Our customers are job shops that cut metal, stone and glass plate, and they ask us for a large abrasive waterjet cutting gantry machine.
Pump, bulk garnet vessel and drive cabinet are bought elsewhere and stand apart.

1. Cutting travel 4,500 x 2,220 mm, and 300 mm vertically. Long sheets are loaded from the front, over the long side. Work up to 200 mm thick must pass.
2. The table carries 800 kg on each square metre; the head carries 10 kg of tooling.
3. Speed 25 m/min in the plane and 5 m/min vertically, repeating within 0.1 mm.
4. Supplies: water at 4,136 bar in a 3/8 inch tube at the rear, air at 6 bar, and 400 V three-phase at no more than 8 kW without the pump.
5. An hour's cutting at 600 g of garnet a minute from what the machine carries.
6. Water must lie below the work for loading and cover a 20 mm sheet for cutting. Nothing more may stand on the floor for this.
7. Spent garnet must leave through our sludge pump, DN50.
8. Bay: 6.4 m wide, 4.8 m deep and 7 m high, with the operator's area in front. Dry mass under 8 t. We move machines on forks 200 x 65 mm, 1,500 mm between centres.
9. Two shifts a day in spray and abrasive dust.
10. Emergency stops at both front corners and at the controls, with the site's light barrier wired in. Leave 500 mm between moving parts and anything standing behind them (ISO 13854).
11. Twenty machines a year, at no more than 150,000 euros each for parts and labour.
12. We are a general machine builder with fabrication, machining, finishing and assembly. Regular suppliers cover castings, forgings, plastics, rubber, woodwork, electronics, large-part machining and catalogue drives.

---

**What moves and what stands still**

A full table carries 4.5 x 2.2 m x 800 kg, about 8 t, over about 9 t of water. Moving it would also need twice the travel in depth, 4.4 m before any structure, in a 4.8 m bay. So the tank stands and the head moves.

A short bridge could run along the 4.5 m side. It would be lighter, but it would put a covered rail about 300 mm wide between the loader and the table. I use a long bridge that travels front to back on side rails. Parked at the rear, it leaves the long front side open.

**A bridge that spans 5.5 m**

Carriage, slide, garnet and tooling come to about 250 kg, or 2.45 kN. The beam is a 400 x 300 x 12 tube with I = 3.6 x 10^8 mm^4. At mid-span it sags FL³/48EI = 0.11 mm. A 200 x 200 x 8 tube would sag 1.1 mm, a large part of a stand-off of 2 to 3 mm.

The legs are welded boxes, 620 mm long at the foot and 280 mm at the neck. Six M16 screws and two dowels join each to the beam. The holes allow the portal to be squared before the dowels are reamed.

**Long rails without long milling**

The cost limit decides this joint. Milling rail seats 3 m and 5 m long into weldments would be the direct way. Instead the rails lie on ground steel bars, set true by laser and bedded in 6 mm of epoxy putty, which takes up the tubes' bow. Only short pads and the legs' end plates are faced after welding. That still needs a portal mill, from a supplier. At twenty a year, tube, laser-cut plate and folded sheet also avoid patterns and press tools.

**Screws, and the one that must not turn**

A single rack pinion can have backlash of 0.05 to 0.1 mm, which would use up the repeat allowance. All axes therefore have ball screws.

- **Y** has a 40 x 40 screw on each side, driven 3:1 by a 9.55 Nm motor. Thrust is 0.9 x 2π x 9.55 x 3 / 0.04 = 4.05 kN a side, or 8.1 kN for about 1.7 t. At 25 m/min the screw turns at 625 rpm. Its longest free span, 2.77 m, whirls at about 900 rpm.
- **X** would leave 5.1 m free. A turning 40 x 40 screw there whirls near 390 rpm, even with clamped ends, and would need 625. So a hollow 50 x 80 screw stands still, stretched between anchors, and its nut turns at 312 rpm. Thrust is 2.0 kN.
- **Z** has a 20 x 5 screw and a 2.4 Nm motor, which give 2.7 kN. The slide with garnet and tooling weighs about 1.4 kN. The 3.2 Nm brake holds 3.2 x 2π / 0.005 = 4.0 kN.

The X and Y motors turn at no more than 1,875 rpm and are rated for 2,000. Rails of size 35, 30 and 20 with preloaded blocks guide Y, X and Z. Switches stand 5 mm past the software limits on X and Y, and buffers 30 mm past. I estimate a powered stop in 18 of the 25 mm between them.

**Keeping garnet off the guides**

Pleated bellows cover the rails and screws, with stainless covers over the Y bellows. At the buffers the Y bellows still have 224 mm in front and 179 mm behind; they close to 162. A coasting bridge that presses the rear buffers in by 15 mm leaves only 164, so the bellows' maker must confirm the closed length. Silicone curtains travel with the bridge and hang to 30 mm above the slats. Their steel panels end 295 mm above the slats, so 200 mm work passes.

**A table that is meant to be cut**

The jet destroys whatever carries the sheet, so 81 galvanised slats drop loose into five stainless bearers. The bearers are 8 mm thick, stand 530 mm apart and span 1,530 mm. The load is 7.85 kPa x 0.53 m = 4.2 kN/m, and the moment 1.2 kNm. On the 95 mm left below the slat slots this gives about 100 MPa, half the yield of 304. Loose steel plates protect the tank floor.

**Raising water without a second tank**

A hood along the rear wall, open below, holds 840 litres of air. Over 13.5 m² of tank that moves the water by 62 mm, from 30 below the slat tops to 32 above. A pump and second vessel would do the same but need floor space.

A duct with twelve ports at the foot of the rear wall leads spent garnet to the sludge connection.

**4,136 bar to a moving head**

Tube rises on a mast behind the tank. From a swivel there, a pre-bent 1/4 inch line arches to a second swivel on the slide. Some 6.2 m of it is free. Even folded straight up and down it cannot rise above 2.88 + 3.1 = 5.98 m. A coil before the head gives way when the head is squared with the coil's lower clamp loose, so the joints take little load.

The mast stands on an outrigger, about 520 mm behind the bridge's rear trough when the bridge meets its buffers.

**Garnet on board**

The hopper holds about 29 litres, or 58 kg. Its funnel is only 45 mm deep, as the pressure line runs below, so up to 14 kg stays on the flat floor. The other 44 kg lasts 73 minutes at 600 g/min.

**Leads, controls and steps**

One energy chain runs beside the right side beam and one behind the bridge. Leads pass between them inside the right leg. Three sockets of different sizes at the rear prevent crossed plugs. The console stands apart on castors. Free-standing steps of routed plywood let the operator reach over the rim without adding to the welded frame. Four rises would put their top 0.79 m up, where a fall calls for a guard rail. Two put it at 0.40 m, under the 0.5 m from which ISO 14122-3 asks for one. Two plywood hooks reach over the tank's rim and keep the steps from sliding away.

**Building and servicing it**

The frame is welded, faced, painted and levelled on 17 feet and eight wedges. Rails and Y drives follow, then tank, legs and beam. Next come the X and Z axes, hopper, head, leads and covers. Slats lift out by hand, and the bellows' tape lets them be drawn back for greasing.

**Check against the brief**

1. Travel: met, 4,500 x 2,220 x 300 mm. Front loading and 200 mm work: met.
2. Table load: met, about 100 MPa in the bearers. Tooling: met, within Z's thrust and brake.
3. Speed: met by screw and motor speeds; Z's motor turns at 1,000 of its 3,000 rpm. Repeat within 0.1 mm: to be tested.
4. Water, air and voltage: met by the ratings of the bought parts, but the coil, which we bend and cone from rated tube, must still be pressure-tested. Power: 6.75 kW at the motor shafts and 0.24 kW at 24 V; with losses, the 8 kW is to be tested. At twice the rated torque and full speed X and Y alone would take 9.4 kW, so the control must cap their joint power.
5. Garnet: met, about 73 minutes.
6. Water level: met, 12 mm over a 20 mm sheet. The raised level lies only 6 mm under the overflow's lip, so a full sheet of 20 mm already pushes some water out.
7. Sludge: missed. The DN50 connection is provided, but the duct draws only along the rear wall, so garnet must be washed toward it. Flushing nozzles along the foot of the front wall must do this; their flow, number and supply are to be worked out, and clearing is to be tested.
8. Width: met, 5.76 m. Depth: met, about 4.2 m with hung hoses. Height: met, under 6 m. Mass: met by estimate, 7.15 t. Forks: met, with tubes 230 x 80 mm inside at 1,510 mm centres.
9. Two shifts in abrasive dust: life of seals and bellows to be tested.
10. Stops: met, three buttons in one loop that also takes the light barrier. Gap behind the bridge: about 520 mm at the buffers, but not shown for a coasting bridge, which presses them in by an estimated 15 mm. That leaves just over 500 and is to be tested; if it is less, the mast must move back.
11. Cost: not costed; parts and labour must be priced against the 150,000 euros before release. Bedded rail bars, folded sheet and catalogue drives serve it.
12. Making: our shop and regular suppliers cover the made parts; a supplier for the cutting head and high-pressure fittings is still to be named.

Other weak spots: the arched line flexes at every move, by an estimated 240 MPa either way, so its fatigue life must be tested with a light protective hose on it. Tethered at both swivels, this hose must catch the jet and the loose ends if the line breaks. That need is missed so far: the hose's size, the tethers and their pull on the swivels are to be worked out, and whether a light hose can do it is to be tested too. X and Y have no brakes and would coast onto their buffers if power failed. That could crush someone, so the drive cabinet is ordered with contactors that drop out when power fails and switch the windings of the three motors onto resistors. These are sized to brake with no more than 19 Nm a motor, twice the rated torque, which the belts bear. The stopping distance is to be tested. Two of the stands lie inside the cutting field and will wear. They are welded to the front rib and the hood, and must be bolted instead so that they can be replaced.

**Still to be drawn**

The model that follows lacks these, and all hold up its release:

- hose and tethers for the arched line, and wider guides for it on the carriage
- flushing nozzles in the tank
- bolted joints for the two stands that wear

design.py (build123d, millimetres) builds the pieces and their assembly, and ends with product, the parts list, where each made piece names the folder of its shop programs. Its other words: bodies: what moves as one, the first standing still; joins: how the copies of a body hold; joints: a tree, each at 0 in the pose drawn; stops: copies that meet at the end of a range; couples: gears, screws, belts and cables; cables: drawn only; order: each copy with the way it comes from, and how far; show: about six seconds of the product at work; beside: lies by the product; slings: cloth or cord fast to two bodies; carries: the load of its use; yearly: how many are made in a year; spec: the ratings, loads, sizes and flows of such a product; drives: what moves each axis; tools: tool points with their payload; unit: two parts of one bought reducer or screw. Part 1 of 6:

FILE: design.py
"""Abrasive waterjet gantry, 4500 x 2220 x 300: frame and tank, Y bridge, X carriage, Z slide, console and steps."""

import math
from contextlib import contextmanager
from functools import cache
from itertools import groupby
from typing import NamedTuple

from build123d import *


# x runs along the bridge from the machine's middle, y back from the tank's front, z up from the floor.
UP, DOWN, RIGHT, LEFT, BACK, FRONT = (0, 0, 1), (0, 0, -1), (1, 0, 0), (-1, 0, 0), (0, 1, 0), (0, -1, 0)
HANDS = ((1, "right"), (-1, "left"))
LOW = (Align.CENTER, Align.CENTER, Align.MIN)

# ---- Screws and sheet
PITCH = {3: 0.5, 4: 0.7, 5: 0.8, 6: 1, 8: 1.25, 10: 1.5, 12: 1.75, 16: 2}
CLEARANCE = {3: 3.4, 4: 4.5, 5: 5.5, 6: 6.6, 8: 9, 10: 11, 12: 13.5, 16: 17.5}
COARSE_CLEARANCE = {4: 4.8, 6: 7}  # ISO 273 coarse, for screws that stand far apart
TAP_DRILL = {3: 2.5, 4: 3.3, 5: 4.2, 6: 5, 8: 6.8, 10: 8.5, 12: 10.2, 16: 14}
COUNTERBORE = {5: 10, 6: 11, 8: 15, 10: 18}
CAP_HEAD = {3: (5.5, 2.5), 4: (7, 3), 5: (8.5, 4), 6: (10, 5), 8: (13, 6), 10: (16, 8), 12: (18, 10), 16: (24, 14)}  # ISO 4762: head, key
BUTTON_HEAD = {4: (7.6, 2.5), 5: (9.5, 3), 6: (10.5, 4), 8: (14, 5)}  # ISO 7380: head, key
BEND_RADIUS = {2: 2, 3: 4, 4: 5, 5: 7, 6: 9, 8: 12}  # inside, by thickness
SKIN, THICK_SKIN = 2, 3  # covers and boxes; guards and frames
EDGE_BREAK = 0.3  # all cut edges of metal blanks are brushed to this radius on both faces; they are drawn square
LEAD_IN, SEAT_PLAY = 0.5, 0.04  # chamfer and clearance of a spigot's seat
PANEL_THREAD, PANEL_HOLE, PANEL_NECK = 16, 16.3, 12  # M16 x 1.5 of glands, couplers and the lamp
CLINCH = {4: (5.4, 7.9, 2), 5: (6.4, 8.7, 2), 6: (8.7, 11, 4)}  # self-clinching nuts: hole, body, high
CABLE_WAY, GROMMET, WAY_RELIEF = 35, (28, 39, 2.2), 46  # hole; its grommet's bore, flange, lip; hole in a sheet behind it
CABLE_WINDOW, TRIM_T = (120, 100, 20), 2  # wide, high, corner; its rubber edge
BUTTON_THREAD, BUTTON_HOLE, BUTTON_NECK, LABEL = 22, 22.3, 13, (60, 1)  # IEC 60947-5-1 panel hole

# ---- Machine
WIDTH, DEPTH, RIM = 5750, 3500, 960
CAP_OUT, CAP_IN, CAP_STEP, CAP_LOW = 2645, 2395, 2425, 420  # the black caps on the side beams
Y_TRAVEL, X_TRAVEL, Z_TRAVEL = 2220, 4500, 300
OVERRUN, Z_OVERRUN = 30, 5  # from the software limit to the buffer
Y_FROM_FRONT = 270  # the bridge stands this far from its front limit, where guards and hoses stay behind the tank's lip
CAR_X = -40  # the carriage's middle and the nozzle
Y_RANGE = (-Y_FROM_FRONT - OVERRUN, Y_TRAVEL - Y_FROM_FRONT + OVERRUN)
X_RANGE = (-X_TRAVEL / 2 - OVERRUN - CAR_X, X_TRAVEL / 2 + OVERRUN - CAR_X)
Z_RANGE = (-Z_TRAVEL - Z_OVERRUN, Z_OVERRUN)

# ---- Welded frame
CROSS, CROSS_L, BASE_TOP = (200, 100, 10), 5240, 130  # tube: wide, high, wall
CROSS_FIRST, CROSS_PITCH = 230, 870
CROSS_Y = [CROSS_FIRST + k * CROSS_PITCH for k in range(4)]
FORK_TUBE, FORK_X = (250, 100, 10), 755  # from the pockets right through the frame
FORK_L, CROSS_MIDDLE_L, CROSS_SIDE_L = CROSS_Y[-1] - CROSS_Y[0] + CROSS[0], 2 * FORK_X - FORK_TUBE[0], (CROSS_L - FORK_TUBE[0]) / 2 - FORK_X
JOIST, JOIST_X = (100, 100, 8), (-2280, -1700, 0, 1700, 2280)
POST = (200, 150, 10)
SIDE, SIDE_WALL, SIDE_TOP, SIDE_FRONT, SIDE_REAR = 250, 12, 730, 40, 3390
SIDE_X, SIDE_Z = CAP_OUT - SKIN - SIDE / 2, SIDE_TOP - SIDE / 2
SIDE_END, BEAM_CAP_T, MOTOR_FLANGE_T, MOTOR_WINDOW = 234, 8, 20, (140, 186)
CABLE_HOLE, CABLE_HOLE_Y, CABLE_HOLE_PITCH, BEAM_CAP_HOLE = 25, 3020, 50, 110  # M25 x 1.5 for glands
MAST, MAST_AT, MAST_TOP, MAST_FOOT, MAST_BOLTS = (70, 70, 5), (25, 3900), 2800, (90, 180, 12), (50, 130)  # holds the overhead line; the bridge stays 500 off it, ISO 13854
MAST_FACE, MAST_ELBOW_Z, MAST_CLAMP_Z = MAST_AT[1] + MAST[1] / 2, 500, (1100, 1800, 2500)
OUTRIGGER_Y = (CROSS_Y[-1] + CROSS[0] / 2, MAST_AT[1] + MAST_FOOT[1] / 2)
FOOT_PLATE, FOOT_PLATE_Z, FOOT_X, FOOT_THREAD, FOOT_PITCH, FOOT_H = (200, 100, 25), 55, (180, 1400, 2445), 30, 2, 112  # all round the frame's edge
WEDGE, WEDGE_X, WEDGE_SPINDLE = (80, 100), (400, 1500), (12, 800, 17)  # under the tank; their spindles (across, long, high) end at the frame's front and rear

# ---- Tank
TANK_HALF, TANK_LONG, WALL_T, FLOOR_T, FLOOR_STRIP, FLOOR_LONG = 2320, 2900, 5, 6, 1576, 2910
FLOOR_TOP, FLOOR_BOLT_X, WALL_TOP, WALL_FLANGE = BASE_TOP + FLOOR_T, 2346, RIM - THICK_SKIN, 75
TANK_REAR = WALL_T + TANK_LONG
APRON_HALF, APRON_LOW, FRONT_TOP = 2525, 92, 950  # the front wall runs on under the caps
STRIP_LOW, STRIP_L, STRIP_X, STRIP_LIP, STRIP_SCREW_Z, STRIP_PITCH, LAP_W, LAP_X = 750, 2398, 1201, 50, 783, 720, 100, 45
SHOE, SHOE_T, SHOE_OUT = (255, 135, 77), 6, 15
SHOE_PLAY = 1  # on each side of a fork pocket, in the front wall's notch
RIB, RIB_T, RIB_Z, SIDE_RIB_L = (100, 50), 4, 440, 2850
TABLE_Z, TABLE_Y = 835, 1330  # top and middle of the slats
SLAT, SLAT_PITCH, SLATS, SLAT_SEAT = (2300, 100, 3), 56, 81, 50
BEARER, BEARER_PITCH, BEARERS = (4630, 145, 8), 530, 5
BEARER_TOP = TABLE_Z - SLAT[1] + SLAT_SEAT
HOOD_DEEP, HOOD_LOW, HOOD_TOP = 415, 336, 780  # open below, 200 over the floor; 840 l of air lift the water from 30 under to 32 over the slats
STAND_Y, STAND_T, STAND_PITCH, STAND_SEAT, SLOT_PLAY = (WALL_T + RIB[1], TANK_REAR - HOOD_DEEP), 8, 1530, 80, 0.4  # they tie the front wall to the hood
WEAR_PLATE, WEAR_Y, WEAR_EYE = (1520, 2400, 8), 1280, (80, 40)  # whole under the cutting field; the lifting eyes lie in front of it
DUCT, DUCT_PORT, DUCT_PITCH, DUCT_PORTS = (100, 110), (24, 16), 380, 12  # deep, high; a sludge pump draws the spent garnet through it
PIPE, PIPE_WALL, PIPE_L = 60.3, 3, 100  # DN50
DRAIN, SLUDGE, OVERFLOW, AIR_INLET = (-2000, 300), (-1700, 190), (-1700, 900), (1700, 740)  # x, z on the rear wall; the drain lies over the garnet
BONDED_SEAL = (16.7, 24, 1.5)  # M16, for the air inlet, which lies under water: bore, across, thick
COVER_IN, COVER_LIP, COVER_FRONT, COVER_PITCH = 2345, 63, 52, 500
COVER_SLOT = 3  # a side cover's screws on the tank have this much way along it, in slots that their heads hide
CAP_DEEP, GUARD_DEEP, GUARD_LOW, GUARD_SIDE_TOP, GUARD_FLOOR = 95, 200, 470, 890, 120
STOP_AT, COUPLER_X, COUPLER_Z = (2560, 780), (-2560, -2500), 600
HOOK_X, HOOK_Z, HOOK_W, HOOK_OUT, GUN_X, GUN_Z = (-2315, -2195), 672, 30, 60, -2070, 720
LANCE = ((-6, 16), (-68, 85), (-104, 96))


class Guide(NamedTuple):
    """A profile rail and its ball block."""

    width: float
    height: float
    waist: float
    pitch: float
    thread: int
    head: float
    sink: float
    top: float
    gap: float
    block: tuple  # long, steel part, wide
    holes: tuple  # along, across


GUIDE_35 = Guide(34, 29, 25, 80, 8, 14, 12, 55, 7.5, (112.4, 80, 70), (50, 50))
GUIDE_30 = Guide(28, 26, 20.5, 80, 8, 14, 12, 45, 6, (97.4, 70, 60), (40, 40))
GUIDE_20 = Guide(20, 17.5, 14.6, 60, 5, 9.5, 8.5, 30, 4.6, (77.5, 50.5, 44), (36, 32))

# ---- Drive parts
BELT_PITCH, BELT_W, BELT_BACK, BELT_LAND = 5, 25, 1.17, 0.57  # HTD 5M
BELT_TOOTH = ((0.58, 1.94), (1.07, 1.61), (1.44, 0.97), (1.8, 0))
TEETH = (24, 72, 134)  # motor pulley, driven pulley and belt of X and Y
PULLEY_W, PULLEY_HUB, PULLEY_FLANGE = 30, 12, 1.5
SERVO, SERVO_PILOT, SERVO_PCD, SERVO_SHAFT, SERVO_SHAFT_L = 130, 110, 145, 22, 55
Y_SERVO_L, X_SERVO_L, SERVO_PLUG = 190, 190, 40
LIFT, LIFT_PILOT, LIFT_PCD, LIFT_SHAFT, LIFT_SHAFT_L, LIFT_L = 80, 70, 90, 19, 35, 180
KEY_W, KEY_H, KEY_PROUD, KEY_L, KEY_MIDDLE = 6, 6, 2.5, 36, -8  # DIN 6885
SET_SCREW, SET_SCREW_Z, MOTOR_EAR = (6, 8), -(PULLEY_W + PULLEY_HUB) / 2, 14
CIRCLIP = (28.6, 38, 1.5)  # DIN 471, 30
BALL_SCREW, JOURNAL, DRIVE_END, Y_LEAD, X_LEAD, Z_LEAD = 40, 30, 22, 40, 80, 5  # Y turns at 625 rpm, and whirls from 930
X_SCREW, X_SCREW_BORE, X_JOURNAL, X_LOCK_NUT = 50, 28, 40, (58, 14)  # hollow, stretched by 10 kN; its nut turns at 312 rpm, and the longest span rings at 490
BEARING_D, PAIR_W, SINGLE_W, NIP = 62, 32, 16, 0.4  # 7206 pair, 6206; the pair stands proud, so that its cap clamps it
LOCK_NUT, LOCK_NUT_H = 45, 12  # M30 x 1.5
END_STOP, STOP_BOLTS, STOP_BUFFER = (80, 85, 25), (38, 66), 65  # long, high, thick; from its face; from the rail's seat
BUFFER, SMALL_BUFFER = (40, 40, 8, 20), (20, 20, 6, 18)  # across, high, thread, stud
SWITCH_D, SWITCH_L = 12, 65  # inductive, M12 x 1, range 8, set by its thread
SWITCH_GAP, SWITCH_PAST = 2, 5  # X and Y pass over theirs, this far beyond the software limits; from 25 m/min they stop in 18 of the 25 that are left
Z_SWITCH_GAP = 5  # Z meets its switches head on, this far behind the buffers; it trips 2 ahead of them and stops in 0.5
BED, SEAT_STOCK = 6, 0.5  # the rail bars are ground on both faces, set true by laser over the welded beams, and bedded in epoxy putty, which takes up a bow of 4 either way
BAR_TIES = 5  # every fifth screw of a rail ties its bar to the beam
PAD_STOCK, BEAM_PAD_STOCK = 5, 3  # milled off pads and leg plates after welding
NIPPLE = (6, 8)  # grease nipple: across, long


def centre_distance():
    """Between the two pulleys of a toothed belt."""
    small, large, belt = (n * BELT_PITCH for n in TEETH)
    free = belt - (small + large) / 2
    return (free + math.sqrt(free**2 - 2 * ((large - small) / math.pi) ** 2)) / 4


# ---- Y axis
Y_RAIL_X, Y_BAR, Y_RAIL_L, Y_BLOCK_PITCH = 2580, (50, 44), 2900, 420
Y_SEAT = SIDE_TOP + BED + Y_BAR[1]
Y_SCREW_X, Y_SCREW_Z = 2475, 790
HOUSING, HOUSING_AXIS, HOUSING_NECK, HOUSING_BOLTS = (110, 116, 45), 45, 52, 86
PAD_T = Y_SCREW_Z - HOUSING_AXIS - SIDE_TOP
FRONT_HOUSING_Y, FLOAT = 45, 10  # the front bearing lies this deep in its bore
BEARING_CAP, BEARING_CAP_HOLE, BEARING_CAP_BOLTS = (76, 76, 8), 50, 54
Y_SHOULDER = SIDE_REAR + NIP - PAIR_W
Y_THREAD_L = Y_SHOULDER - (FRONT_HOUSING_Y + FLOAT + SINGLE_W)
SADDLE_IN, SADDLE_Y, SADDLE_L, SADDLE_T, GRIND = 2415, 900, 560, 24.5, 0.25
SADDLE_Z = Y_SEAT + GUIDE_35.top
SADDLE_TOP = SADDLE_Z + SADDLE_T
Y_NUT, Y_NUT_PCD = (73, 88, 114, 17, 84), 93  # body, long, flange, thick, over the flats
Y_BRACKET, Y_BRACKET_BOLTS = (116, 90, 58), (92, -14)  # apart, and from the middle
Y_STOPS = [SADDLE_Y + s * (SADDLE_L / 2 + THICK_SKIN + BUFFER[1]) + r for s, r in zip((-1, 1), Y_RANGE)]
Y_BAR_L = Y_STOPS[1] - Y_STOPS[0] + 2 * END_STOP[0]
Y_SWITCH_X, Y_SWITCH_Z = 2521, SADDLE_Z - Y_BRACKET[1] - SWITCH_GAP  # under the nut's bracket
Y_SWITCHES = [SADDLE_Y + s * (Y_BRACKET[2] / 2 + SWITCH_PAST - OVERRUN) + r for s, r in zip((-1, 1), Y_RANGE)]
MOTOR_PLATE, MOTOR_PLATE_BOLTS, BELT_TAKE_UP = (220, 200, 10), (184, 130), 6
MOTOR_FACE = SIDE_REAR + MOTOR_FLANGE_T
Y_MOTOR_Z = Y_SCREW_Z - math.sqrt(centre_distance() ** 2 - (SIDE_X - Y_SCREW_X) ** 2)
BELT_OUT = 42  # from a motor's face to the middle of its belt
Y_BELLOWS, Y_PLEAT, Y_PLEATS, FABRIC = (240, 190), 30, 54, 1  # wide, high; drawn out to 0.77 of its cloth; it closes to 162, and has 224 left in front, 179 behind
Y_BELLOWS_Z, Y_FRAME_CLEAR, Y_FRAME_BOLTS = SIDE_TOP + 4, 816, 40
CHAIN_W, CHAIN_H, CHAIN_R, CHAIN_LINK = 100, 45, 125, 62.5
CHAIN_END_BOLTS, TROUGH_BOLT_Z, TROUGH_OUT = (40, 60), 75, 66
Y_CHAIN_X, Y_CHAIN_Z, Y_CHAIN_BEND, Y_CHAIN_END, Y_CHAIN_RUNS = 2750, 500, 930, 1280, (17, 6)  # links below and above
Y_TROUGH_Y, Y_TROUGH_L, TROUGH_LIP, TROUGH_PITCH = 1950, 2600, 60, 600
SOCKET_PLATE, SOCKET_PLATE_Y, SOCKET_Z, SOCKET_BOX = (240, 310, 70), 3300, -115, (220, 200, 100)
SOCKET_W, SOCKET_T, SOCKET_CUT, SOCKET_BOLTS, SOCKET_DEEP = 43, 4, 35, 32, 22  # EN 175301-801 bulkhead housings; each size takes only its own plug
SOCKETS = {"Drive socket": (-64, 140, 108, 130), "Encoder socket": (0, 93, 60, 83), "Socket": (64, 113, 82, 103)}  # x, long, cut-out, screws: 24B, 10B, 16B
SUPPLIES = [(x, -270) for x in (-64, 0, 64)]  # air, garnet, air for the blow gun
ENTRY_PLATE, ENTRY_WINDOW, ENTRY_BOLTS, CONDUIT_THREAD = (200, 166, 10), (164, 130), (184, 150), 63  # it shuts the box, and seals and grips each lead
CONDUIT_HOLE = CONDUIT_THREAD + 0.5  # for an M63 gland at each end of the console's conduit
CONDUIT_END = (SIDE_X - SOCKET_BOX[0] / 2, SOCKET_PLATE_Y - SOCKET_BOX[2] / 2, SIDE_TOP - SIDE + SOCKET_Z)
ENTRIES = {  # x and z from the box's middle, each behind its socket, and the lead's thickness
    "earth": (-64, -44, 5), "Y left": (-64, -22, 12), "Y right": (-64, 0, 12), "X": (-64, 22, 12), "Z": (-64, 44, 12),
    "Y left encoder": (0, -24, 8), "Y right encoder": (0, -8, 8), "X encoder": (0, 8, 8), "Z encoder": (0, 24, 8),
    "stop right": (55, -30, 6), "front switch right": (55, -14, 5), "rear switch right": (55, 2, 5), "carriage": (55, 24, 10),
    "stop left": (73, -30, 6), "front switch left": (73, -14, 5), "rear switch left": (73, 2, 5), "X switches": (73, 24, 4),
}

# ---- Bridge
LEG_W, LEG_TOE, LEG_NECK, LEG_HEEL, LEG_KNEE_Z, LEG_NECK_Z, LEG_TOP = 220, 560, 900, 1180, 1040, 1510, 1573
LEG_X, LEG_SIDE_T, LEG_WRAP_T, LEG_PLATE_T = WIDTH / 2 - LEG_W / 2, 10, 8, 20
LEG_LOW = SADDLE_TOP + LEG_PLATE_T
LEG_HEAD, BEAM_PAD, LEG_BOLTS = (310, 360), (290, 360, 22), (130, 150)
HEAD_BOLTS = [(2610, y) for y in (935, 1030, 1125)] + [(x, 1220) for x in (2610, 2720, 2830)]
HEAD_DOWELS = ((2610, 982), (2775, 1220))
LEG_WINDOW_Z = (960, 1470)  # cable ways
LEG_LEAD_Y = LEG_NECK + LEG_HEAD[1] + 30  # the leads rise clear of the edges of leg head and beam pad
BEAM, BEAM_FRONT, BEAM_END_T = (300, 400, 12), 870, 10
BEAM_LOW = LEG_TOP + LEG_PLATE_T + BEAM_PAD[2]
BEAM_Y, BEAM_Z, BEAM_HALF = BEAM_FRONT + BEAM[0] / 2, BEAM_LOW + BEAM[1] / 2, WIDTH / 2 - THICK_SKIN - BEAM_END_T
X_BELLOWS = ((1225, 2020), (1225, 2222), (1075, 2222), (660, 2112), (660, 1617))  # y, z of the pleats' crests
X_PLEAT, X_PLEATS, X_CUFF = 52, 56, 24  # drawn out to 0.77 of its cloth
STIFFENER_Y, STIFFENER_PLEATS = (860, 1165), 4  # a stiffener in every fourth pleat slides on the bellows rails
BELLOWS_RAIL, BELLOWS_RAIL_Y, BELLOWS_RAIL_PITCH = (20, 20, 3), (920, 1110), 920  # angle: foot, high, wall
END_COVER, END_COVER_LIP, END_COVER_BOLTS = ((649, 1605), (1236, 1605), (1236, 2252), (1070, 2252), (649, 2140)), 40, (200, 300)
TRAY_FRONT, TRAY_REAR, TRAY_LIP = 655, 960, 12
TRAY_LAP, TRAY_LAP_X = (140, 30), -1060  # long, deep
PANEL_Y, PANEL_LEDGE_Z, PANEL_STEP, PANEL_LOW = 893, 1186, 25, 1130
PANELS = {"middle": (0, 2040, 460), "outer": (1833, 1618, 356)}  # middle x, long, screw pitch
CURTAIN_T, CURTAIN_TOP, CURTAIN_LOW, CLAMP_H, CLAMP_T, CLAMP_Z = 3, 1176, 865, 46, 4, 1153

# ---- X axis
X_RAIL_GAP, X_BAR, X_RAIL_L = 300, (50, 19), 5050
X_SEAT = BEAM_FRONT - BED - X_BAR[1]
X_SCREW_Y, X_ANCHOR_X, X_ANCHOR, X_ANCHOR_BOLTS, X_PAD_T, SCREW_FLAT = 775, 2780, (116, 130, 56), (30, 90), 15, 2
CAR_HALF, CHEEK_T, CHEEK_H, CHEEK_LOBE, CHEEK_LOBE_Y, CHEEK_GRIP = 210, 70, 366, 170, 852, 20
CHEEK_TOP, CHEEK_TIP, CHEEK_BOLTS = 2222, 50, (-90, -30, 30, 90, 240, 310, 380)  # they back the Z plate right up to the cowl
X_STOP = X_TRAVEL / 2 + OVERRUN + CAR_HALF + BUFFER[1]
X_BED_L, X_BAR_GAP = 2 * (X_STOP + END_STOP[0]), 12  # two bars lie end to end under each rail and take their places from its holes; the middle tie passes between them
X_BAR_L = (X_BED_L - X_BAR_GAP) / 2
X_SWITCH_X, X_SWITCH_Z = X_TRAVEL / 2 + CAR_HALF + SWITCH_PAST, BEAM_Z + 55  # behind the cheeks
X_NUT, X_NUT_PCD, X_NUT_NOSE, X_PULLEY_PCD = (110, 85, 140, 15), 125, (76, 99), 64  # housing, long, flange, thick
X_NUT_ROWS, X_SHOULDER, X_SCREW_END = (-65, -10), X_ANCHOR_X - X_ANCHOR[2] / 2 - 2, X_ANCHOR_X + X_ANCHOR[2] / 2 + X_LOCK_NUT[1] + 4
X_BELT_X = CAR_X + CAR_HALF - X_NUT_NOSE[1] - PULLEY_W / 2
X_MOTOR_Y, X_MOTOR_PLATE, X_PLATE_BOLTS = 745, (140, 146, 12), (-66, -36, 36, 66)  # the screws in its edge stand either side of the motor's slots
X_MOTOR_Z = BEAM_Z + math.sqrt(centre_distance() ** 2 - (X_SCREW_Y - X_MOTOR_Y) ** 2)
X_CHAIN_Y, X_CHAIN_Z, X_CHAIN_BEND, X_CHAIN_RUNS, X_TROUGH_L = 1300, 1703, -1200, (19, 19), 2500
CHAIN_RISE = 2 * CHAIN_R + CHAIN_H + 5  # from the trough's floor to the top of the moving end
COWL_TOP, COWL_REAR, COWL_LEDGE, COWL_BAND, COWL_CLEAR, COWL_WAY_X, COWL_WAY_Y, COWL_WAY_Z = 2230, 1228, 1365, 44, 2040, 130, 860, 2105

# ---- Z axis
Z_PLATE_Y, Z_PLATE_T, Z_PLATE_LOW, Z_PLATE_TOP = 655, 20, 1645, 2420
CHEEK_FRONT = Z_PLATE_Y + Z_PLATE_T
Z_X, Z_RAIL_GAP, Z_RAIL_L, Z_BLOCK_Z, RISER_T = 7, 220, 760, (2015, 2350), 25
RISER_ENDS = (Z_PLATE_LOW + SMALL_BUFFER[1] - Z_RANGE[0], Z_PLATE_TOP - SMALL_BUFFER[1] - Z_RANGE[1])
SLIDE_BACK = Z_PLATE_Y - GUIDE_20.top - RISER_T
Z_SCREW_Y, Z_STOP_Y = (Z_PLATE_Y + SLIDE_BACK) / 2, SLIDE_BACK + 14
Z_SCREW, Z_THREAD_L, Z_JOURNAL, Z_DRIVE_END, Z_BEARING, Z_BEARING_NECK = 20, 540, 15, 12, (32, 18), 27  # 7002 pair
Z_NUT, Z_NUT_PCD, Z_BRACKET, Z_BRACKET_BOLTS, Z_BRACKET_Z = (36, 51, 58, 10, 44), 47, (72, 52, 35), (54, 18), 2240
Z_HEAD_T, Z_FOOT, Z_EDGE_BOLTS = 25, (272, 72, 12), (-90, -62, 62, 90)
Z_FOOT_BOLTS = 28  # apart, a pair under each rail; the left pair shares the buffer's load
Z_MOUNT, Z_MOUNT_FLOOR, Z_MOUNT_PCD, COUPLING, COUPLING_Z = (90, 90, 80), 8, 52, (40, 50), 15
HUB_SCREW_X, HUB_SCREW_Z, HUB_GRIP = 14, (8, 42), 6
Z_LOCK_NUT, Z_PLEAT, Z_PLEATS, Z_RETURN = (25, 7), 12, 20, 44  # the bellows turns back over the side covers
Z_COVER_GAP, Z_COVER_FLANGE, Z_COVER_PITCH = 2, 26, 180  # they close the room between Z plate and slide
Z_HEAD_TOP = Z_PLATE_TOP + Z_HEAD_T

# ---- Tower and junction box
TOWER_W, TOWER_FRONT, TOWER_REAR, TOWER_TOP, TOWER_LIP = 276, 560, 740, 2912, 24
TOWER_PLUGS, TOWER_PLUGS_Z = (118, 36), 2861  # four screws blank the threads for a second fitting
JB_X, JB_W, JB_DEEP, JB_LOW, JB_EAVE, JB_TOP = 48, 192, 120, 2450, 2712, 2765
JB_LID_LIP, JB_LID_PLAY, GASKET, GASKET_GAP = 24, 0.5, (8, 6), 4  # the box's rim squeezes the foam (wide, thick) by a third
JB_Z, JB_CASE = (JB_LOW + JB_EAVE) / 2, [size - 2 * SKIN - JB_LID_PLAY for size in (JB_W, JB_EAVE - JB_LOW)]
LAMP_AT, GLANDS = (96, 2662), {"DOSER": (5, 490), "PROBE": (48, 490), "FEED": (91, 490), "HEIGHT": (48, 522), "LEVEL": (91, 522)}  # one for each lead
JB_WAY_X, JB_WAY_Z, SIDE_WAY_Y, SIDE_WAY_Z, TOWER_WAY_Z = 76, 2660, 705, 2640, 2520  # cable ways
BOARD, BOARD_CORNER, BOARD_HOLES, BOARD_Z, STANDOFF_D, STANDOFF_H = (170, 100, 1.6), 2, (160, 90), 2560, 4.2, 12
PLUG_ROWS, INLET_X, CONTROL_X = (37, -33, 25), -72, -25  # on the board: inlet and control, field plugs, lamp
FIELD_X = {"JET": -52, "AIR": -40, "PROBE": -28, "FEED": -16, "DOSER": -4, "ZTOP": 20, "ZLOW": 34, "HEIGHT": 48, "LEVEL": 62}
HP_X, HP_TUBE, WHIP_TUBE, TUBE_CLAMP, CLAMP_BOLTS = -86, 9.5, 6.35, (50, 24, 26), 34  # 3/8 inch up the mast, 1/4 inch over the machine
HP_GUIDE_Z, GUIDE_PLAY, GUIDE_H = (2672, 2864), 1, 40  # the line slides in its guides with Z
LINE_Y = TOWER_FRONT - GUIDE_H / 2
ELBOW, ELBOW_NUT = (50, 40, 26), 14  # at the mast's foot
SWIVEL_D, SWIVEL_OUT, MAST_SWIVEL_Z, MAST_SWIVEL_RISE, WHIP_TILT = 30, 36, 2770, 80, 77  # it slews and tilts with the line, which leaves it at this angle
SWIVEL_Z, SWIVEL_FOOT, SWIVEL_BOLTS, SWIVEL_H, SWIVEL_PORT = 2412, (52, 30, 6), 42, 108, 22  # the line ends in a second swivel, on the slide
SWIVEL_STAY_X, SWIVEL_STAY_LOW, SWIVEL_STAY_BOLTS = (-46, -20), 2290, (2305, 2340)
WHIP = ((150, 600), (370, 1180), (710, 1690), (1200, 2070), (1800, 2220), (2400, 2110), (2900, 1740), (3220, 1220), (3370, 620))  # from the mast's swivel: out, up
EARTH_AT = {"frame": (SIDE_X + 60, 3110, SIDE_TOP - SIDE), "bridge": (2650, BEAM_FRONT + BEAM[0], 1900), "carriage": (60, CHEEK_FRONT, 2300)}
VALVE, VALVE_Y, VALVES = (70, 30), 620, {"Jet pilot valve": (2712, 84), "Valve island": (2535, 150)}  # middle z, high
METER, UPPER_METER, LOWER_METER = (102, 70, 106), (255, 510, 2452), (147, 389, 1582)
POT_H, SPOUT_L, METER_BOLTS, METER_LIFT = 215, 66, (36, 36), 33

# ---- Slide
SLIDE_T, SLIDE_X, SLIDE_Z, SOLE_T = 15, (-358, 196), (1325, 2360), 10
SLIDE_Y = SLIDE_BACK - SLIDE_T
SLIDE_W, SLIDE_MID, SOLE_FRONT = SLIDE_X[1] - SLIDE_X[0], sum(SLIDE_X) / 2, 429
SOLE_Y, GUARD_W, GUARD_Y = (SOLE_FRONT + SLIDE_BACK) / 2, 140, 502
BOX_FRONT, BOX_LOW, BOX_FLANGE, BOX_WAY_Z, HP_WAY_Z = 434, 1328, 24, (1400, 1720), 1560
BOXES = {"left": (-1, 200, 1985, (1665,)), "right": (1, 193, 2362, (1600, 2020))}  # side, wide, top, windows' z
PANE, PANE_BOLTS, WINDOW = (172, 394, 4), (152, 185), (128, 346)
BOX_VENT, THROTTLE, THROTTLE_AT = (470, 1500), (40, 32, 22), (462, 1684)  # y, z on the right box's outer and inner wall
GUARDS = {"left": (180, 44), "right": (156, 32)}  # wide, high with their rubber skirts
GUARD_H, SKIRT_GRIP, SKIRT_T = 20, 10, 3  # the steel stays 30 over the side covers, so that only rubber can meet a hand
NOZZLE_Y, NOZZLE_Z, HEAD_NECK, HEAD_CLAMP_Z, HEAD_CLAMP_T, CLAMP_SPLIT = 490, 1141, 20, 1336, 20, 1  # clamp bore 20 H7
HEAD_CLAMP_W, HEAD_CLAMP_BOLTS, HEAD_CAP, GARNET_INLET_Z, WATER_INLET_Z, AIR_INLET_Z = 70, 44, 21, 82, 256, 388
HEAD_PARTS = ("Nozzle tube", "Jet valve", "Valve actuator", "Orifice", "Mixing chamber", "Focusing tube", "Nozzle nut", "Splash shield")
HOPPER_X, HOPPER_W, HOPPER_FRONT, HOPPER_CORNER, HOPPER_Z, FUNNEL = -257, 372, 330, 80, (2098, 2402), 45
HOPPER_BACK, FUNNEL_Z, LID_GLAND_X, LID_GLAND_Y = SLIDE_Y - THICK_SKIN, HOPPER_Z[0] + 3 - FUNNEL, 40, 530
NECK_W, NECK_FRONT, NECK_LOW, OUTLET, OUTLET_Y, LID_LIP = 270, 448, 1988, 25, 520, 24
NECK_PLUGS, NECK_PLUGS_Z = 244, 2042  # two screws in the neck's corners
OUTLET_GAP, SLEEVE, SLEEVE_STRETCH = 4, (31, 48), 0.4  # a rubber sleeve bridges the gap between outlet and doser: across, long
CLIP_BAND, CLIP_PITCH = (9, 0.8), 28  # its two hose clips: wide, thick
COIL_X, COIL_R, COIL_TUBE, COIL_PITCH, COIL_TURNS, COIL_Z = -518, 76, 6.35, 10, 11.5, 2016  # 1/4 inch pressure tube
COIL_TAIL, COIL_DROP_X, COIL_BEND, COIL_WALL, COIL_CLAMP_X = 230, -409, 32, 2.1, -345
TAIL_Y, STAY, STAY_AT, STAY_BOLT_X = NECK_FRONT - TUBE_CLAMP[2] / 2, (110, 60, 5), (-385, 1830), -344  # the filter's stay
FILTER_Z, FITTING_DEPTH, UNION_L = 1790, 12, 48  # the coil's ends mate with HF4 cone-and-thread ports
CONE_TIP, CONE_ANGLE, SEAT_ANGLE, SEAT_FLOOR, HP_THREAD_L, HP_THREAD_PITCH = 3.2, 59, 60, 1, 14, 0.907  # 1/4-28 UNF, left hand
CONE_L = (COIL_TUBE - CONE_TIP) / 2 / math.tan(math.radians(CONE_ANGLE / 2))
COLLAR, COLLAR_Z, GLAND_THREAD, GLAND_PITCH, GLAND_Z, GLAND_FLATS = 9.5, (4.5, 13), 14.3, 1.411, (3, 16, 24), 16  # from the tube's tip; 9/16-18 UNF
DOSER, DOSER_Z, DOSER_TOP, PROBE, PROBE_X, PROBE_Z = (150, 400, 6), 1500, 420, (120, 790, 6), 100, 1420

# ---- Console
CONSOLE_X, CASE_FRONT, CASE, CASE_LOW = -880, -2005, (378, 730, 80), 992
SCREEN, SCREEN_GLASS, SCREEN_BODY, SCREEN_Z = (348, 556, 8), (320, 520), (300, 510, 55), 1426  # 22 inch
BUTTON_STRIP, BUTTON_STRIP_Z, BUTTON_Z, CONSOLE_STOP_Z = (346, 92, 2), 1096, 1082, 1108
BUTTONS = {"Black button": (-152, -104, 116), "Red button": (-55, 80), "Blue button": (44,)}
HANDLE_GAP, HANDLE_Z, HANDLE_D, HANDLE_OUT = 276, 1020, 28, 58
COLUMN_W, COLUMN_FACET, COLUMN_FRONT, COLUMN_EDGE, COLUMN_REAR, COLUMN_RETURN = 330, 136, -1985, -1958, -1780, 30
PLINTH, PLINTH_Y, CASTOR_H, CASTOR_GRID, CASTOR_BOLTS = (410, 440, 20), -1915, 78, (236, 340), 32  # heavy, to stand on a slope
COLUMN_TOP_T, CASTOR_WHEEL, CONSOLE_WAY_Y, CONDUIT, CONDUIT_Z = 6, 50, -1962, 52, 480
COLUMN_FOOT, COLUMN_FOOT_Y, COLUMN_BOLTS = (150, 8), -1870, (150, 110)  # deep, thick
COLUMN_Z = (CASTOR_H + PLINTH[2], CASE_LOW - THICK_SKIN - COLUMN_TOP_T)
DESK_Y, DESK_W, DESK_DROP, DESK_L, DESK_SLOPE = CASE_FRONT - SKIN, 486, (62, 47), 152, 13
KEYBOARD, KEYBOARD_BOLTS, MOUSE_TRAY, MOUSE_X = (480, 140, 10), (420, 100), (718, 144, 6), 330  # the tray runs on under the keyboard
PLUG_Y, PLUG_Z = -1915, 805
CASE_VENT_Y, CASE_VENT_Z = -1972, (1016, 1287)  # in the case's right side

# ---- Steps
STEPS_X, STEPS_Y, STEPS_L, STEPS_W, PLY, RISE, GOING, NOSING, STEPS_CLEAR = 1052, -355, 1350, 550, 18, 198, 280, 4, 8
STEPS = 2  # their top stays under 500, from where a fall calls for a guard rail, ISO 14122-3
TENON, TENON_Z, ROUTER_R, HAND_SLOT, HAND_SLOT_AT, BATTEN_X, BATTEN_H = 100, 90, 3.5, (200, 48), (1031, 290), (148, 1212), 30
RISER_X, BACK_RIB_X, MIDDLE_RIB_X, END_PANEL_X, END_TENON_Z = 20, 244, 784, 1302, (90, 270)
STEP_HOOK_X, STEP_HOOK_DOWELS, STEP_HOOK_PLAY = (420, 1180), (80, 210, 340), (12, 6, 8)  # play before the tank, behind its lip and over its rim


# ======== Helpers


def at(x, y, z, up=UP, along=None):
    """A place whose z axis points up; lying down, its y axis is upright unless along gives its x axis."""
    return Plane((x, y, z), along or (RIGHT if up[2] else (-up[1], up[0], 0)), up).location


def row(pitch, count, middle=0):
    return [middle + (k - (count - 1) / 2) * pitch for k in range(count)]


def grid(place, dx, dy, nx=2, ny=2):
    return [place * Pos(x, y) for x in row(dx, nx) for y in row(dy, ny)]


def ring(place, pcd, angles=(45, 135, 225, 315)):
    return [place * Pos(pcd / 2 * math.cos(math.radians(a)), pcd / 2 * math.sin(math.radians(a))) for a in angles]


def shifted(path, by, closed=False):
    """The path with each leg moved to its left: by one distance, or one a leg."""
    points = [Vector(p) for p in path]
    legs = list(zip(points, points[1:] + points[:1] if closed else points[1:]))
    by = by if isinstance(by, list) else [by] * len(legs)
    lines = [(Vector(0, 0, 1).cross(b - a).normalized(), d) for (a, b), d in zip(legs, by)]
    corners = []
    for k, p in enumerate(points):
        (n, d), (m, e) = lines[k - 1 if closed or k else 0], lines[min(k, len(lines) - 1)]
        turn = n.cross(m).Z
        q = p + (Vector(d * m.Y - e * n.Y, e * n.X - d * m.X) / turn if abs(turn) > 1e-9 else n * d)
        corners.append((q.X, q.Y))
    return corners


def outline(points, inside=0, outside=0):
    """A polygon, counter-clockwise, with radii in its inside and on its outside corners."""
    with BuildSketch() as face:
        Polygon(*points, align=None)
        for a, b, c in zip(points[-1:] + points[:-1], points, points[1:] + points[:1]):
            if radius := outside if (Vector(b) - Vector(a)).cross(Vector(c) - Vector(b)).Z > 0 else inside:
                fillet(face.vertices().sort_by_distance(b)[0], radius)
    return face.sketch


def bent(path, t):
    """The section of a sheet that lies on the left of a path, with its bend radii."""
    other, r = shifted(path, t), BEND_RADIUS[t]
    with BuildSketch() as section:
        Polygon(*path, *other[::-1], align=None)
        for a, b, c, q in zip(path, path[1:], path[2:], other[1:]):
            left = (Vector(b) - Vector(a)).cross(Vector(c) - Vector(b)).Z > 0
            fillet(section.vertices().sort_by_distance(b)[0], r + t * left)
            fillet(section.vertices().sort_by_distance(q)[0], r + t * (not left))
    return section.sketch


def flap(a, b, t, length, angle=90, up=UP, spread=None):
    """A flange on a sheet's edge from a to b, which is where its bend begins on the outer face."""
    a, b, turn = Vector(a), Vector(b), math.radians(angle)
    setback, out = (BEND_RADIUS[t] + t) * math.tan(turn / 2), (b - a).cross(Vector(up)).normalized()
    section = bent([(-1, 0), (setback, 0), (setback + length * math.cos(turn), length * math.sin(turn))], t)
    extrude(Plane(a, out, a - b) * section, amount=(b - a).length, dir=(b - a).normalized())
    if spread:  # wider at its free edge, at a and at b
        way, wide, flat = out * math.cos(turn) + Vector(up) * math.sin(turn), (b - a).length, length - setback
        face = Plane(b + (out + way) * setback, a - b, (a - b).cross(way))
        extrude(face * outline([(0, 0), (wide, 0), (wide + spread[0], flat), (-spread[1], flat)]), amount=t)


def pan(points, t, flanges):
    """A sheet on z = 0 with flanges bent up: {edge: high}. The points are its outside, counter-clockwise."""
    floor = shifted(points, [(BEND_RADIUS[t] + t) * (k in flanges) for k in range(len(points))], closed=True)
    extrude(outline(floor), amount=t)
    for k, high in flanges.items():
        a, b = Vector(floor[k]), Vector(floor[(k + 1) % len(floor)])
        relief = (b - a).normalized() * (t / 2)
        flap(a + relief * ((k - 1) % len(floor) in flanges), b - relief * ((k + 1) % len(floor) in flanges), t, high)


def tight_pan(w, h, t, high):
    """A pan about the origin whose four flanges meet in corner seams, which are welded."""
    r, seam = BEND_RADIUS[t], 0.4
    pan([(-w / 2, -h / 2), (w / 2, -h / 2), (w / 2, h / 2), (-w / 2, h / 2)], t, dict.fromkeys(range(4), high))
    for s in (-1, 1):
        box(w - 2 * (t + seam), (s * h / 2, s * (h / 2 - t)), (r + 1.5 * t, high))
        box((s * w / 2, s * (w / 2 - t)), h - 2 * (t + seam), (r + 1.5 * t, high))


def box(x, y, z, mode=Mode.ADD):
    """A block between two values on each axis; one value is a size about the origin."""
    spans = [sorted(v) if isinstance(v, tuple) else (-v / 2, v / 2) for v in (x, y, z)]
    with Locations(tuple((a + b) / 2 for a, b in spans)):
        Box(*(b - a for a, b in spans), mode=mode)


def rod(d, z0, z1, place=None, mode=Mode.ADD):
    with Locations((place or Pos()) * Pos(0, 0, min(z0, z1))):
        Cylinder(d / 2, abs(z1 - z0), align=LOW, mode=mode)


def bore(d, z0, z1, place=None):
    rod(d, z0, z1, place, Mode.SUBTRACT)


def turned(*points, place=None, mode=Mode.ADD):
    """A profile of (diameter, z) turned about z."""
    plane = Plane((place or Pos()) * Plane.XZ.location)
    revolve(plane * outline([(d / 2, z) for d, z in points]), Axis(plane.origin, plane.y_dir), mode=mode)


def seat_bore(d, z0, z1):
    """A bore with a lead-in at its mouth, z1."""
    turned((0, z0), (d, z0), (d, z1 - LEAD_IN), (d + 2 * LEAD_IN, z1), (0, z1), mode=Mode.SUBTRACT)


def hexagon(flats, z0, z1, mode=Mode.ADD):
    with BuildSketch() as face:
        RegularPolygon(flats / 2, 6, major_radius=False)
    extrude(Plane.XY.offset(z0) * face.sketch, amount=z1 - z0, mode=mode)


def rounded(w, h, r):
    with BuildSketch() as face:
        RectangleRounded(w, h, r)
    return face.sketch


def window(w, h, r, place, deep):
    extrude(Plane(place) * rounded(w, h, r), amount=deep, both=True, mode=Mode.SUBTRACT)


class Fixing(NamedTuple):
    """Screws or dowels in a joint. Each seat lies on the joint's face and points toward the head."""

    d: float
    length: float
    grip: float
    seats: list
    through: tuple
    into: str
    sink: float = 0  # of the head; for a dowel, the room beyond its ends
    slot: tuple = ()  # way and length of the adjustment, in the slotted piece's coordinates
    dowel: bool = False
    sheet: float = 0  # thickness of a sheet that is too thin to tap, and has clinch nuts
    coarse: bool = False  # wide clearance holes


PLACES, FIXINGS, BODIES, JOINS, ORDER, CLINCHED = {}, [], {"frame": []}, [], [], {}


def own_seats(name, fixing):
    """A fixing's seats in the coordinates of a piece."""
    return [min(PLACES[name], key=lambda p: (p.position - seat.position).length).inverse() * seat for seat in fixing.seats]


def spot(place):
    return tuple(round(v, 1) + 0 for v in place.position)


@cache
def hole_form(*points):
    with BuildPart() as form:
        turned(*points)
    return form.part


@cache
def slot_form(d, play, high):
    with BuildPart() as form:
        with BuildSketch():
            SlotCenterToCenter(play, d)
        extrude(amount=high)
    return form.part


def fixing_holes(name, body, bought=False):
    """Drills a piece for its screws and dowels: clearance holes, counterbores, slots and tapped holes."""
    solid, forms = body.part.solid(), {}
    for f in FIXINGS:
        for seat in own_seats(name, f) if name in (*f.through, f.into) else ():
            if f.dowel:
                low, high = f.grip - f.length - f.sink, f.grip + f.sink
                shape = hole_form((0, low - 0.3 * f.d), (f.d, low), (f.d, high), (0, high + 0.3 * f.d))
            elif name in f.through and f.slot:
                seat = Plane(seat.position, f.slot, Plane(seat).z_dir).location
                shape = slot_form(CLEARANCE[f.d], Vector(f.slot).length, f.grip)
            elif name in f.through:
                head = [(COUNTERBORE[f.d], f.grip), (COUNTERBORE[f.d], f.grip + f.sink)] if f.sink else []
                wide = (COARSE_CLEARANCE if f.coarse else CLEARANCE)[f.d]
                shape = hole_form((0, 0), (wide, 0), (wide, f.grip), *head, (0, f.grip + f.sink))
            elif f.sheet:
                shape = hole_form((0, -f.sheet), (CLINCH[f.d][0], -f.sheet), (CLINCH[f.d][0], 0), (0, 0))
            else:
                thread = f.length - f.grip + (1 if bought else 2 * PITCH[f.d])
                drilled, core = thread + 2 * PITCH[f.d], TAP_DRILL[f.d]
                if not bought and solid.is_inside((seat * Pos(0, 0, -drilled - 0.3 * core - 1.5)).position):
                    shape = hole_form((0, -drilled - 0.3 * core), (core, -drilled), (core, -thread), (f.d, -thread), (f.d, 0), (0, 0))
                else:
                    deep = thread if bought else drilled + 0.3 * core + 1.5
                    shape = hole_form((0, -deep), (f.d, -deep), (f.d, 0), (0, 0))
            forms[spot(seat)] = seat * shape
    if forms:
        add(list(forms.values()), mode=Mode.SUBTRACT)


# ======== Made pieces: frame and tank


def make_tube(w, h, wall, length, name=None):
    with BuildPart() as tube:
        with BuildSketch():
            RectangleRounded(w, h, 2 * wall)
            RectangleRounded(w - 2 * wall, h - 2 * wall, wall, mode=Mode.SUBTRACT)
        extrude(amount=length / 2, both=True)
        if name:
            fixing_holes(name, tube)
    return tube.part


def make_bar(name, w, h, length):
    with BuildPart() as bar:
        Box(w, h, length)
        fixing_holes(name, bar)
    return bar.part


def make_plate(name, w, h, t, corner=2, hole=0):
    with BuildPart() as plate:
        extrude(rounded(w, h, corner), amount=t)
        if hole:
            Hole(hole / 2)
        fixing_holes(name, plate)
    return plate.part


def make_pipe(d, wall, length):
    with BuildPart() as pipe:
        rod(d, 0, length)
        Hole(d / 2 - wall)
    return pipe.part


def make_folded(name, path, t, length, windows=()):
    """A length of sheet folded along a path; windows: wide, high, corner, place."""
    with BuildPart() as sheet:
        extrude(bent(path, t), amount=length / 2, both=True)
        for w, h, corner, place in windows:
            window(w, h, corner, place, 2 * t)
        fixing_holes(name, sheet)
    return sheet.part


def make_side_beam(name):
    with BuildPart() as beam:
        add(make_tube(SIDE, SIDE, SIDE_WALL, SIDE_REAR - SIDE_FRONT))
        for y in row(CABLE_HOLE_PITCH, 3, CABLE_HOLE_Y - (SIDE_FRONT + SIDE_REAR) / 2):  # the cables leave below
            bore(CABLE_HOLE, -2 * SIDE_WALL, 0, at(0, -SIDE / 2, y, FRONT))
        fixing_holes(name, beam)
    return beam.part


def make_bridge_beam():
    with BuildPart() as beam:
        add(make_tube(*BEAM, 2 * BEAM_HALF))
        for s in (-1, 1):  # the switches' leads leave behind them
            bore(PANEL_THREAD, -2 * BEAM[2], 0, at(BEAM[0] / 2, X_SWITCH_Z - BEAM_Z, s * X_SWITCH_X, RIGHT))
        fixing_holes("Bridge beam", beam)
    return beam.part


def make_motor_flange():
    with BuildPart() as flange:
        extrude(rounded(SIDE_END, SIDE_END, 16), amount=MOTOR_FLANGE_T)
        window(*MOTOR_WINDOW, 10, Pos(), MOTOR_FLANGE_T)
        fixing_holes("Motor flange", flange)
    return flange.part


def make_front_wall():
    near, far = row(SHOE[0] + 2 * SHOE_PLAY, 2, FORK_X)
    half = [(near, APRON_LOW), (near, BASE_TOP), (far, BASE_TOP), (far, APRON_LOW)]
    half += [(APRON_HALF, APRON_LOW), (APRON_HALF, CAP_LOW + 10), (CAP_STEP + 10, CAP_LOW + 10), (CAP_STEP + 10, FRONT_TOP)]
    with BuildPart() as wall:
        extrude(outline(half + [(-x, z) for x, z in half[::-1]]), amount=WALL_T)
        fixing_holes("Front wall", wall)
    return wall.part


WALL_PATH = [(WALL_FLANGE, WALL_TOP - FLOOR_TOP), (0, WALL_TOP - FLOOR_TOP), (0, 0)]


def make_side_wall():
    return make_folded("Side wall", WALL_PATH, WALL_T, TANK_LONG)


def make_rear_wall():
    with BuildPart() as wall:
        extrude(bent(WALL_PATH, WALL_T), amount=TANK_HALF + WALL_T, both=True)
        for (x, z), d in (*((pipe, PIPE - 2 * PIPE_WALL) for pipe in (DRAIN, SLUDGE, OVERFLOW)), (AIR_INLET, PANEL_HOLE)):
            bore(d, 0, WALL_T, at(0, z - FLOOR_TOP, x, RIGHT))
    return wall.part


def make_rib(length):
    high, deep = RIB
    return make_folded(None, [(0, -high / 2), (deep, -high / 2), (deep, high / 2), (0, high / 2)], RIB_T, length)


def make_channel(name, wide, high, t, length, windows=()):
    """A folded U that opens downward from its back at y = 0."""
    return make_folded(name, [(wide / 2, -high), (wide / 2, 0), (-wide / 2, 0), (-wide / 2, -high)], t, length, windows)


def make_air_hood():
    return make_folded(None, [(HOOD_DEEP, HOOD_LOW - HOOD_TOP), (HOOD_DEEP, 0), (0, 0)], RIB_T, 2 * TANK_HALF)


def make_sludge_duct():
    deep, high = DUCT
    ports = [(*DUCT_PORT, 6, at(deep, DUCT_PORT[1] - high, x, RIGHT, UP)) for x in row(DUCT_PITCH, DUCT_PORTS)]
    return make_folded(None, [(deep, -high), (deep, 0), (0, 0)], RIB_T, 2 * TANK_HALF, ports)


def make_stand():
    seat = BEARER_TOP - BEARER[1] - FLOOR_TOP
    with BuildPart() as stand:
        with BuildSketch():
            with Locations((STAND_Y[0] - TABLE_Y, 0)):
                Rectangle(STAND_Y[1] - STAND_Y[0], seat + STAND_SEAT, align=(Align.MIN, Align.MIN))
            with Locations((0, seat + STAND_SEAT)), GridLocations(BEARER_PITCH, 0, BEARERS, 1):
                Rectangle(BEARER[2] + SLOT_PLAY, 2 * STAND_SEAT, mode=Mode.SUBTRACT)
            with Locations((0, seat / 2), (0, seat + STAND_SEAT)), GridLocations(BEARER_PITCH, 0, BEARERS - 1, 1):
                RectangleRounded(BEARER_PITCH - 130, 260, 30, mode=Mode.SUBTRACT)  # water and garnet pass
        extrude(amount=STAND_T / 2, both=True)
    return stand.part


def make_bearer():
    with BuildPart() as bearer:
        with BuildSketch():
            Rectangle(*BEARER[:2], align=(Align.CENTER, Align.MAX))
            with GridLocations(SLAT_PITCH, 0, SLATS, 1):
                Rectangle(SLAT[2] + SLOT_PLAY, 2 * SLAT_SEAT, mode=Mode.SUBTRACT)
        extrude(amount=BEARER[2] / 2, both=True)
    return bearer.part


def make_wear_plate():
    with BuildPart() as plate:
        with BuildSketch():
            RectangleRounded(*WEAR_PLATE[:2], 20)
            with Locations((0, WEAR_EYE[1] - WEAR_PLATE[1] / 2)), GridLocations(WEAR_PLATE[0] / 2, 0, 2, 1):
                SlotOverall(*WEAR_EYE, mode=Mode.SUBTRACT)
        extrude(amount=WEAR_PLATE[2])
    return plate.part


def make_splash_strip():
    return make_folded("Splash strip", [(STRIP_LIP, 0), (-SKIN, 0), (-SKIN, STRIP_LOW - RIM)], SKIN, STRIP_L)


def make_strip_lap():
    return make_folded(None, [(0, STRIP_LOW - RIM), (0, 0), (STRIP_LIP, 0)], SKIN, LAP_W)


def make_side_cover(name):
    return make_folded(name, [(0, -COVER_LIP), (0, 0), (COVER_IN - CAP_OUT, 0)], THICK_SKIN, DEPTH - 10 - COVER_FRONT)

def make_end_cap(name, side):
    wide, step, high = CAP_OUT - CAP_IN, CAP_OUT - CAP_STEP, RIM + SKIN - CAP_LOW
    with BuildPart() as cap:
        pan([(0, -high), (step, -high), (step, -287), (wide, -262), (wide, 0), (0, 0)], SKIN, {4: CAP_DEEP, 5: CAP_DEEP})
        box((0, SKIN), (-COVER_LIP - 6, -SKIN), (COVER_FRONT, CAP_DEEP), Mode.SUBTRACT)  # clears the cover's lip
        bore(BUTTON_HOLE, 0, SKIN, Pos(CAP_OUT - STOP_AT[0], STOP_AT[1] - RIM - SKIN))
        if side < 0:
            for x in COUPLER_X:
                bore(PANEL_HOLE, 0, SKIN, Pos(CAP_OUT + x, COUPLER_Z - RIM - SKIN))
            mirror(about=Plane.YZ, mode=Mode.REPLACE)
        fixing_holes(name, cap)
    return cap.part


def make_belt_guard():
    half, high, neck = SIDE / 2 + SKIN, GUARD_SIDE_TOP - GUARD_LOW, SIDE / 2 - 10
    top = WALL_TOP - GUARD_LOW
    with BuildPart() as guard:
        pan([(-half, 0), (half, 0), (half, high), (neck, high), (neck, top), (-neck, top), (-neck, high), (-half, high)], SKIN, {0: GUARD_FLOOR, 1: GUARD_DEEP, 4: 60, 7: GUARD_DEEP})
        fixing_holes("Belt guard", guard)
    return guard.part


def make_hook():
    return make_folded(None, [(RIB_T, -50), (RIB_T, -RIB_T), (HOOK_OUT, -RIB_T), (HOOK_OUT, 28)], RIB_T, HOOK_W)


def make_socket_plate():
    wide, high, deep = SOCKET_PLATE
    with BuildPart() as plate:
        extrude(bent([(deep, 0), (0, 0), (0, -high)], THICK_SKIN), amount=wide / 2, both=True)
        for x, _, cut, _ in SOCKETS.values():
            window(SOCKET_CUT, cut, 1, at(0, SOCKET_Z, -x, RIGHT, UP), THICK_SKIN)
        for x, z in SUPPLIES:
            bore(PANEL_HOLE, 0, THICK_SKIN, at(0, z, -x, RIGHT))
        fixing_holes("Socket plate", plate)
    return plate.part


def make_socket_box():
    wide, high, deep = SOCKET_BOX
    with BuildPart() as case:
        tight_pan(wide, high, SKIN, deep)
        window(*ENTRY_WINDOW, 10, Pos(), SKIN)
        bore(CONDUIT_HOLE, -SKIN, 0, at(wide / 2, 0, deep / 2, RIGHT))
        fixing_holes("Socket box", case)
    return case.part


def make_trough(name, wide, length):
    return make_folded(name, [(0, 100), (0, -THICK_SKIN), (wide, -THICK_SKIN), (wide, TROUGH_LIP)], THICK_SKIN, length)


# ======== Made pieces: Y drive and bridge


def make_bearing_housing():
    wide, high, long = HOUSING
    with BuildPart() as housing:
        extrude(Pos(0, high / 2 - HOUSING_AXIS) * rounded(wide, high, 2), amount=-long)
        Hole(HOUSING_NECK / 2)
        seat_bore(BEARING_D, NIP - PAIR_W, 0)
        fixing_holes("Bearing housing", housing)
    return housing.part


def make_nut_bracket(name, size, top, d):
    """A block with a ball nut's bore, whose axis lies top under its seating face."""
    wide, high, long = size
    with BuildPart() as bracket:
        extrude(Pos(0, top - high / 2) * rounded(wide, high, 2), amount=-long)
        seat_bore(d + SEAT_PLAY, -long, 0)
        fixing_holes(name, bracket)
    return bracket.part


def make_motor_plate(name, size, play=0):
    with BuildPart() as plate:
        with BuildSketch():
            RectangleRounded(*size[:2], 2)
            if play:  # the motor slides to tighten its belt
                SlotCenterToCenter(play, SERVO_PILOT + 0.4, rotation=90, mode=Mode.SUBTRACT)
            else:
                Circle(SERVO_PILOT / 2 + 0.2, mode=Mode.SUBTRACT)
        extrude(amount=size[2])
        fixing_holes(name, plate)
    return plate.part


def make_end_stop():
    """It stands on the rail's bar at y = 0, with its buffer on the face x = 0."""
    long, high, t = END_STOP
    with BuildPart() as stop:
        extrude(Pos(-long / 2, high / 2) * rounded(long, high, 2), amount=t / 2, both=True)
        fixing_holes("End stop", stop)
    return stop.part


def make_side_frame():
    wide, high = Y_BELLOWS[0] / 2, Y_BELLOWS[1] + 2
    gap, clear = Y_BELLOWS[0] / 2 - Y_PLEAT, Y_FRAME_CLEAR - Y_BELLOWS_Z
    with BuildPart() as frame:
        extrude(outline([(gap, 0), (wide, 0), (wide, high), (-wide, high), (-wide, 0), (-gap, 0), (-gap, clear), (gap, clear)], 3, 1), amount=THICK_SKIN / 2, both=True)
        fixing_holes("Side frame", frame)
    return frame.part


def leg_front():
    """The leg's front from its top to its toe, as (y, z) from the heel."""
    return [(y - LEG_HEEL, z - LEG_LOW) for y, z in ((LEG_NECK, LEG_TOP), (LEG_NECK, LEG_NECK_Z), (LEG_TOE, LEG_KNEE_Z), (LEG_TOE, LEG_LOW))]


def make_leg_side():
    with BuildPart() as side:
        extrude(outline([(0, 0), (0, LEG_TOP - LEG_LOW), *leg_front()]), amount=LEG_SIDE_T / 2, both=True)
    return side.part


def make_leg_front():
    return make_folded(None, leg_front(), LEG_WRAP_T, LEG_W - 2 * LEG_SIDE_T)


def make_leg_back():
    with BuildPart() as back:
        box(LEG_W - 2 * LEG_SIDE_T, (0, LEG_TOP - LEG_LOW), (0, LEG_WRAP_T))
        for z in LEG_WINDOW_Z:
            window(*CABLE_WINDOW, Pos(0, z - LEG_LOW), LEG_WRAP_T)
    return back.part


def make_chain_arm():
    return make_folded("Chain arm", [(0, SADDLE_TOP - Y_CHAIN_Z - CHAIN_RISE), (0, 0), (150, 0)], RIB_T, CHAIN_W + 20)


def make_end_cover(name, side):
    with BuildPart() as cover:
        pan([(y - BEAM_Y, z - BEAM_Z) for y, z in END_COVER], THICK_SKIN, dict.fromkeys((2, 3, 4), END_COVER_LIP))
        if side > 0:
            mirror(about=Plane.YZ, mode=Mode.REPLACE)
        fixing_holes(name, cover)
    return cover.part


def make_drip_tray():
    deep = TRAY_REAR - TRAY_FRONT
    with BuildPart() as tray:
        extrude(bent([(0, TRAY_LIP - SKIN), (0, -SKIN), (deep, -SKIN)], SKIN), amount=BEAM_HALF, both=True)
        for s in (-1, 1):  # clears the legs
            box((PANEL_Y - TRAY_FRONT, deep), (-SKIN, 0), (s * (WIDTH / 2 - LEG_HEAD[0] - 10), s * BEAM_HALF), Mode.SUBTRACT)
        fixing_holes("Drip tray", tray)
    return tray.part


def make_tray_lap():
    return make_folded(None, [(-SKIN, TRAY_LIP - SKIN), (-SKIN, -2 * SKIN), (TRAY_LAP[1], -2 * SKIN)], SKIN, TRAY_LAP[0])


def make_bellows_rail():
    foot, high, wall = BELLOWS_RAIL
    with BuildPart() as rail:
        extrude(outline([(0, 0), (foot, 0), (foot, wall), (wall, wall), (wall, high), (0, high)]), amount=BEAM_HALF, both=True)
        fixing_holes("Bellows rail", rail)
    return rail.part


def make_splash_panel(name, long, notched=False):
    ledge, low = PANEL_LEDGE_Z - BEAM_LOW + SKIN, PANEL_LOW - BEAM_LOW + SKIN
    with BuildPart() as panel:
        extrude(bent([(60, 0), (0, 0), (0, ledge), (PANEL_STEP, ledge), (PANEL_STEP, low)], SKIN), amount=long / 2, both=True)
        for s in (-1, 1) if notched else ():  # clears the beam's pads
            box((0, 60), (-6, 0), (s * (long / 2 - 90), s * long / 2), Mode.SUBTRACT)
        fixing_holes(name, panel)
    return panel.part


def make_curtain(name, long, notched=False):
    high, half = CURTAIN_TOP - CURTAIN_LOW, long / 2
    notch = PANELS["outer"][0] + half - TANK_HALF + 8, RIM + 12 - CURTAIN_LOW  # over the side cover
    corner = [(half - notch[0], -high), (half - notch[0], notch[1] - high), (half, notch[1] - high)] if notched else [(half, -high)]
    with BuildPart() as curtain:
        extrude(outline([(-half, 0), (-half, -high), *corner, (half, 0)], 5), amount=CURTAIN_T / 2, both=True)
        fixing_holes(name, curtain)
    return curtain.part


# ======== Made pieces: carriage


def make_screw_anchor():
    deep, high, long = X_ANCHOR
    back = BEAM_FRONT - X_PAD_T - X_SCREW_Y
    with BuildPart() as anchor:
        extrude(Pos(back - deep / 2, 0) * rounded(deep, high, 2), amount=-long)
        seat_bore(X_JOURNAL + SEAT_PLAY, -long, 0)
        bore(10, 0, deep - back, at(0, 0, -long / 2, LEFT))  # set screw M10
        fixing_holes("Screw anchor", anchor)
    return anchor.part


def make_cheek():
    front, seat, lobe = CHEEK_FRONT - X_SCREW_Y, X_SEAT - GUIDE_30.top - X_SCREW_Y, CHEEK_LOBE_Y - X_SCREW_Y
    half, top = [(seat, -CHEEK_H / 2), (seat, -CHEEK_LOBE / 2), (lobe, -CHEEK_LOBE / 2)], CHEEK_TOP - BEAM_Z
    with BuildPart() as cheek:
        extrude(outline([(front, -CHEEK_H / 2), *half, *[(x, -y) for x, y in half[::-1]], (front + CHEEK_TIP, top), (front, top)], 12, 2), amount=-CHEEK_T)
        seat_bore(X_NUT[0] + SEAT_PLAY, -CHEEK_T, 0)
        fixing_holes("Cheek", cheek)
    return cheek.part
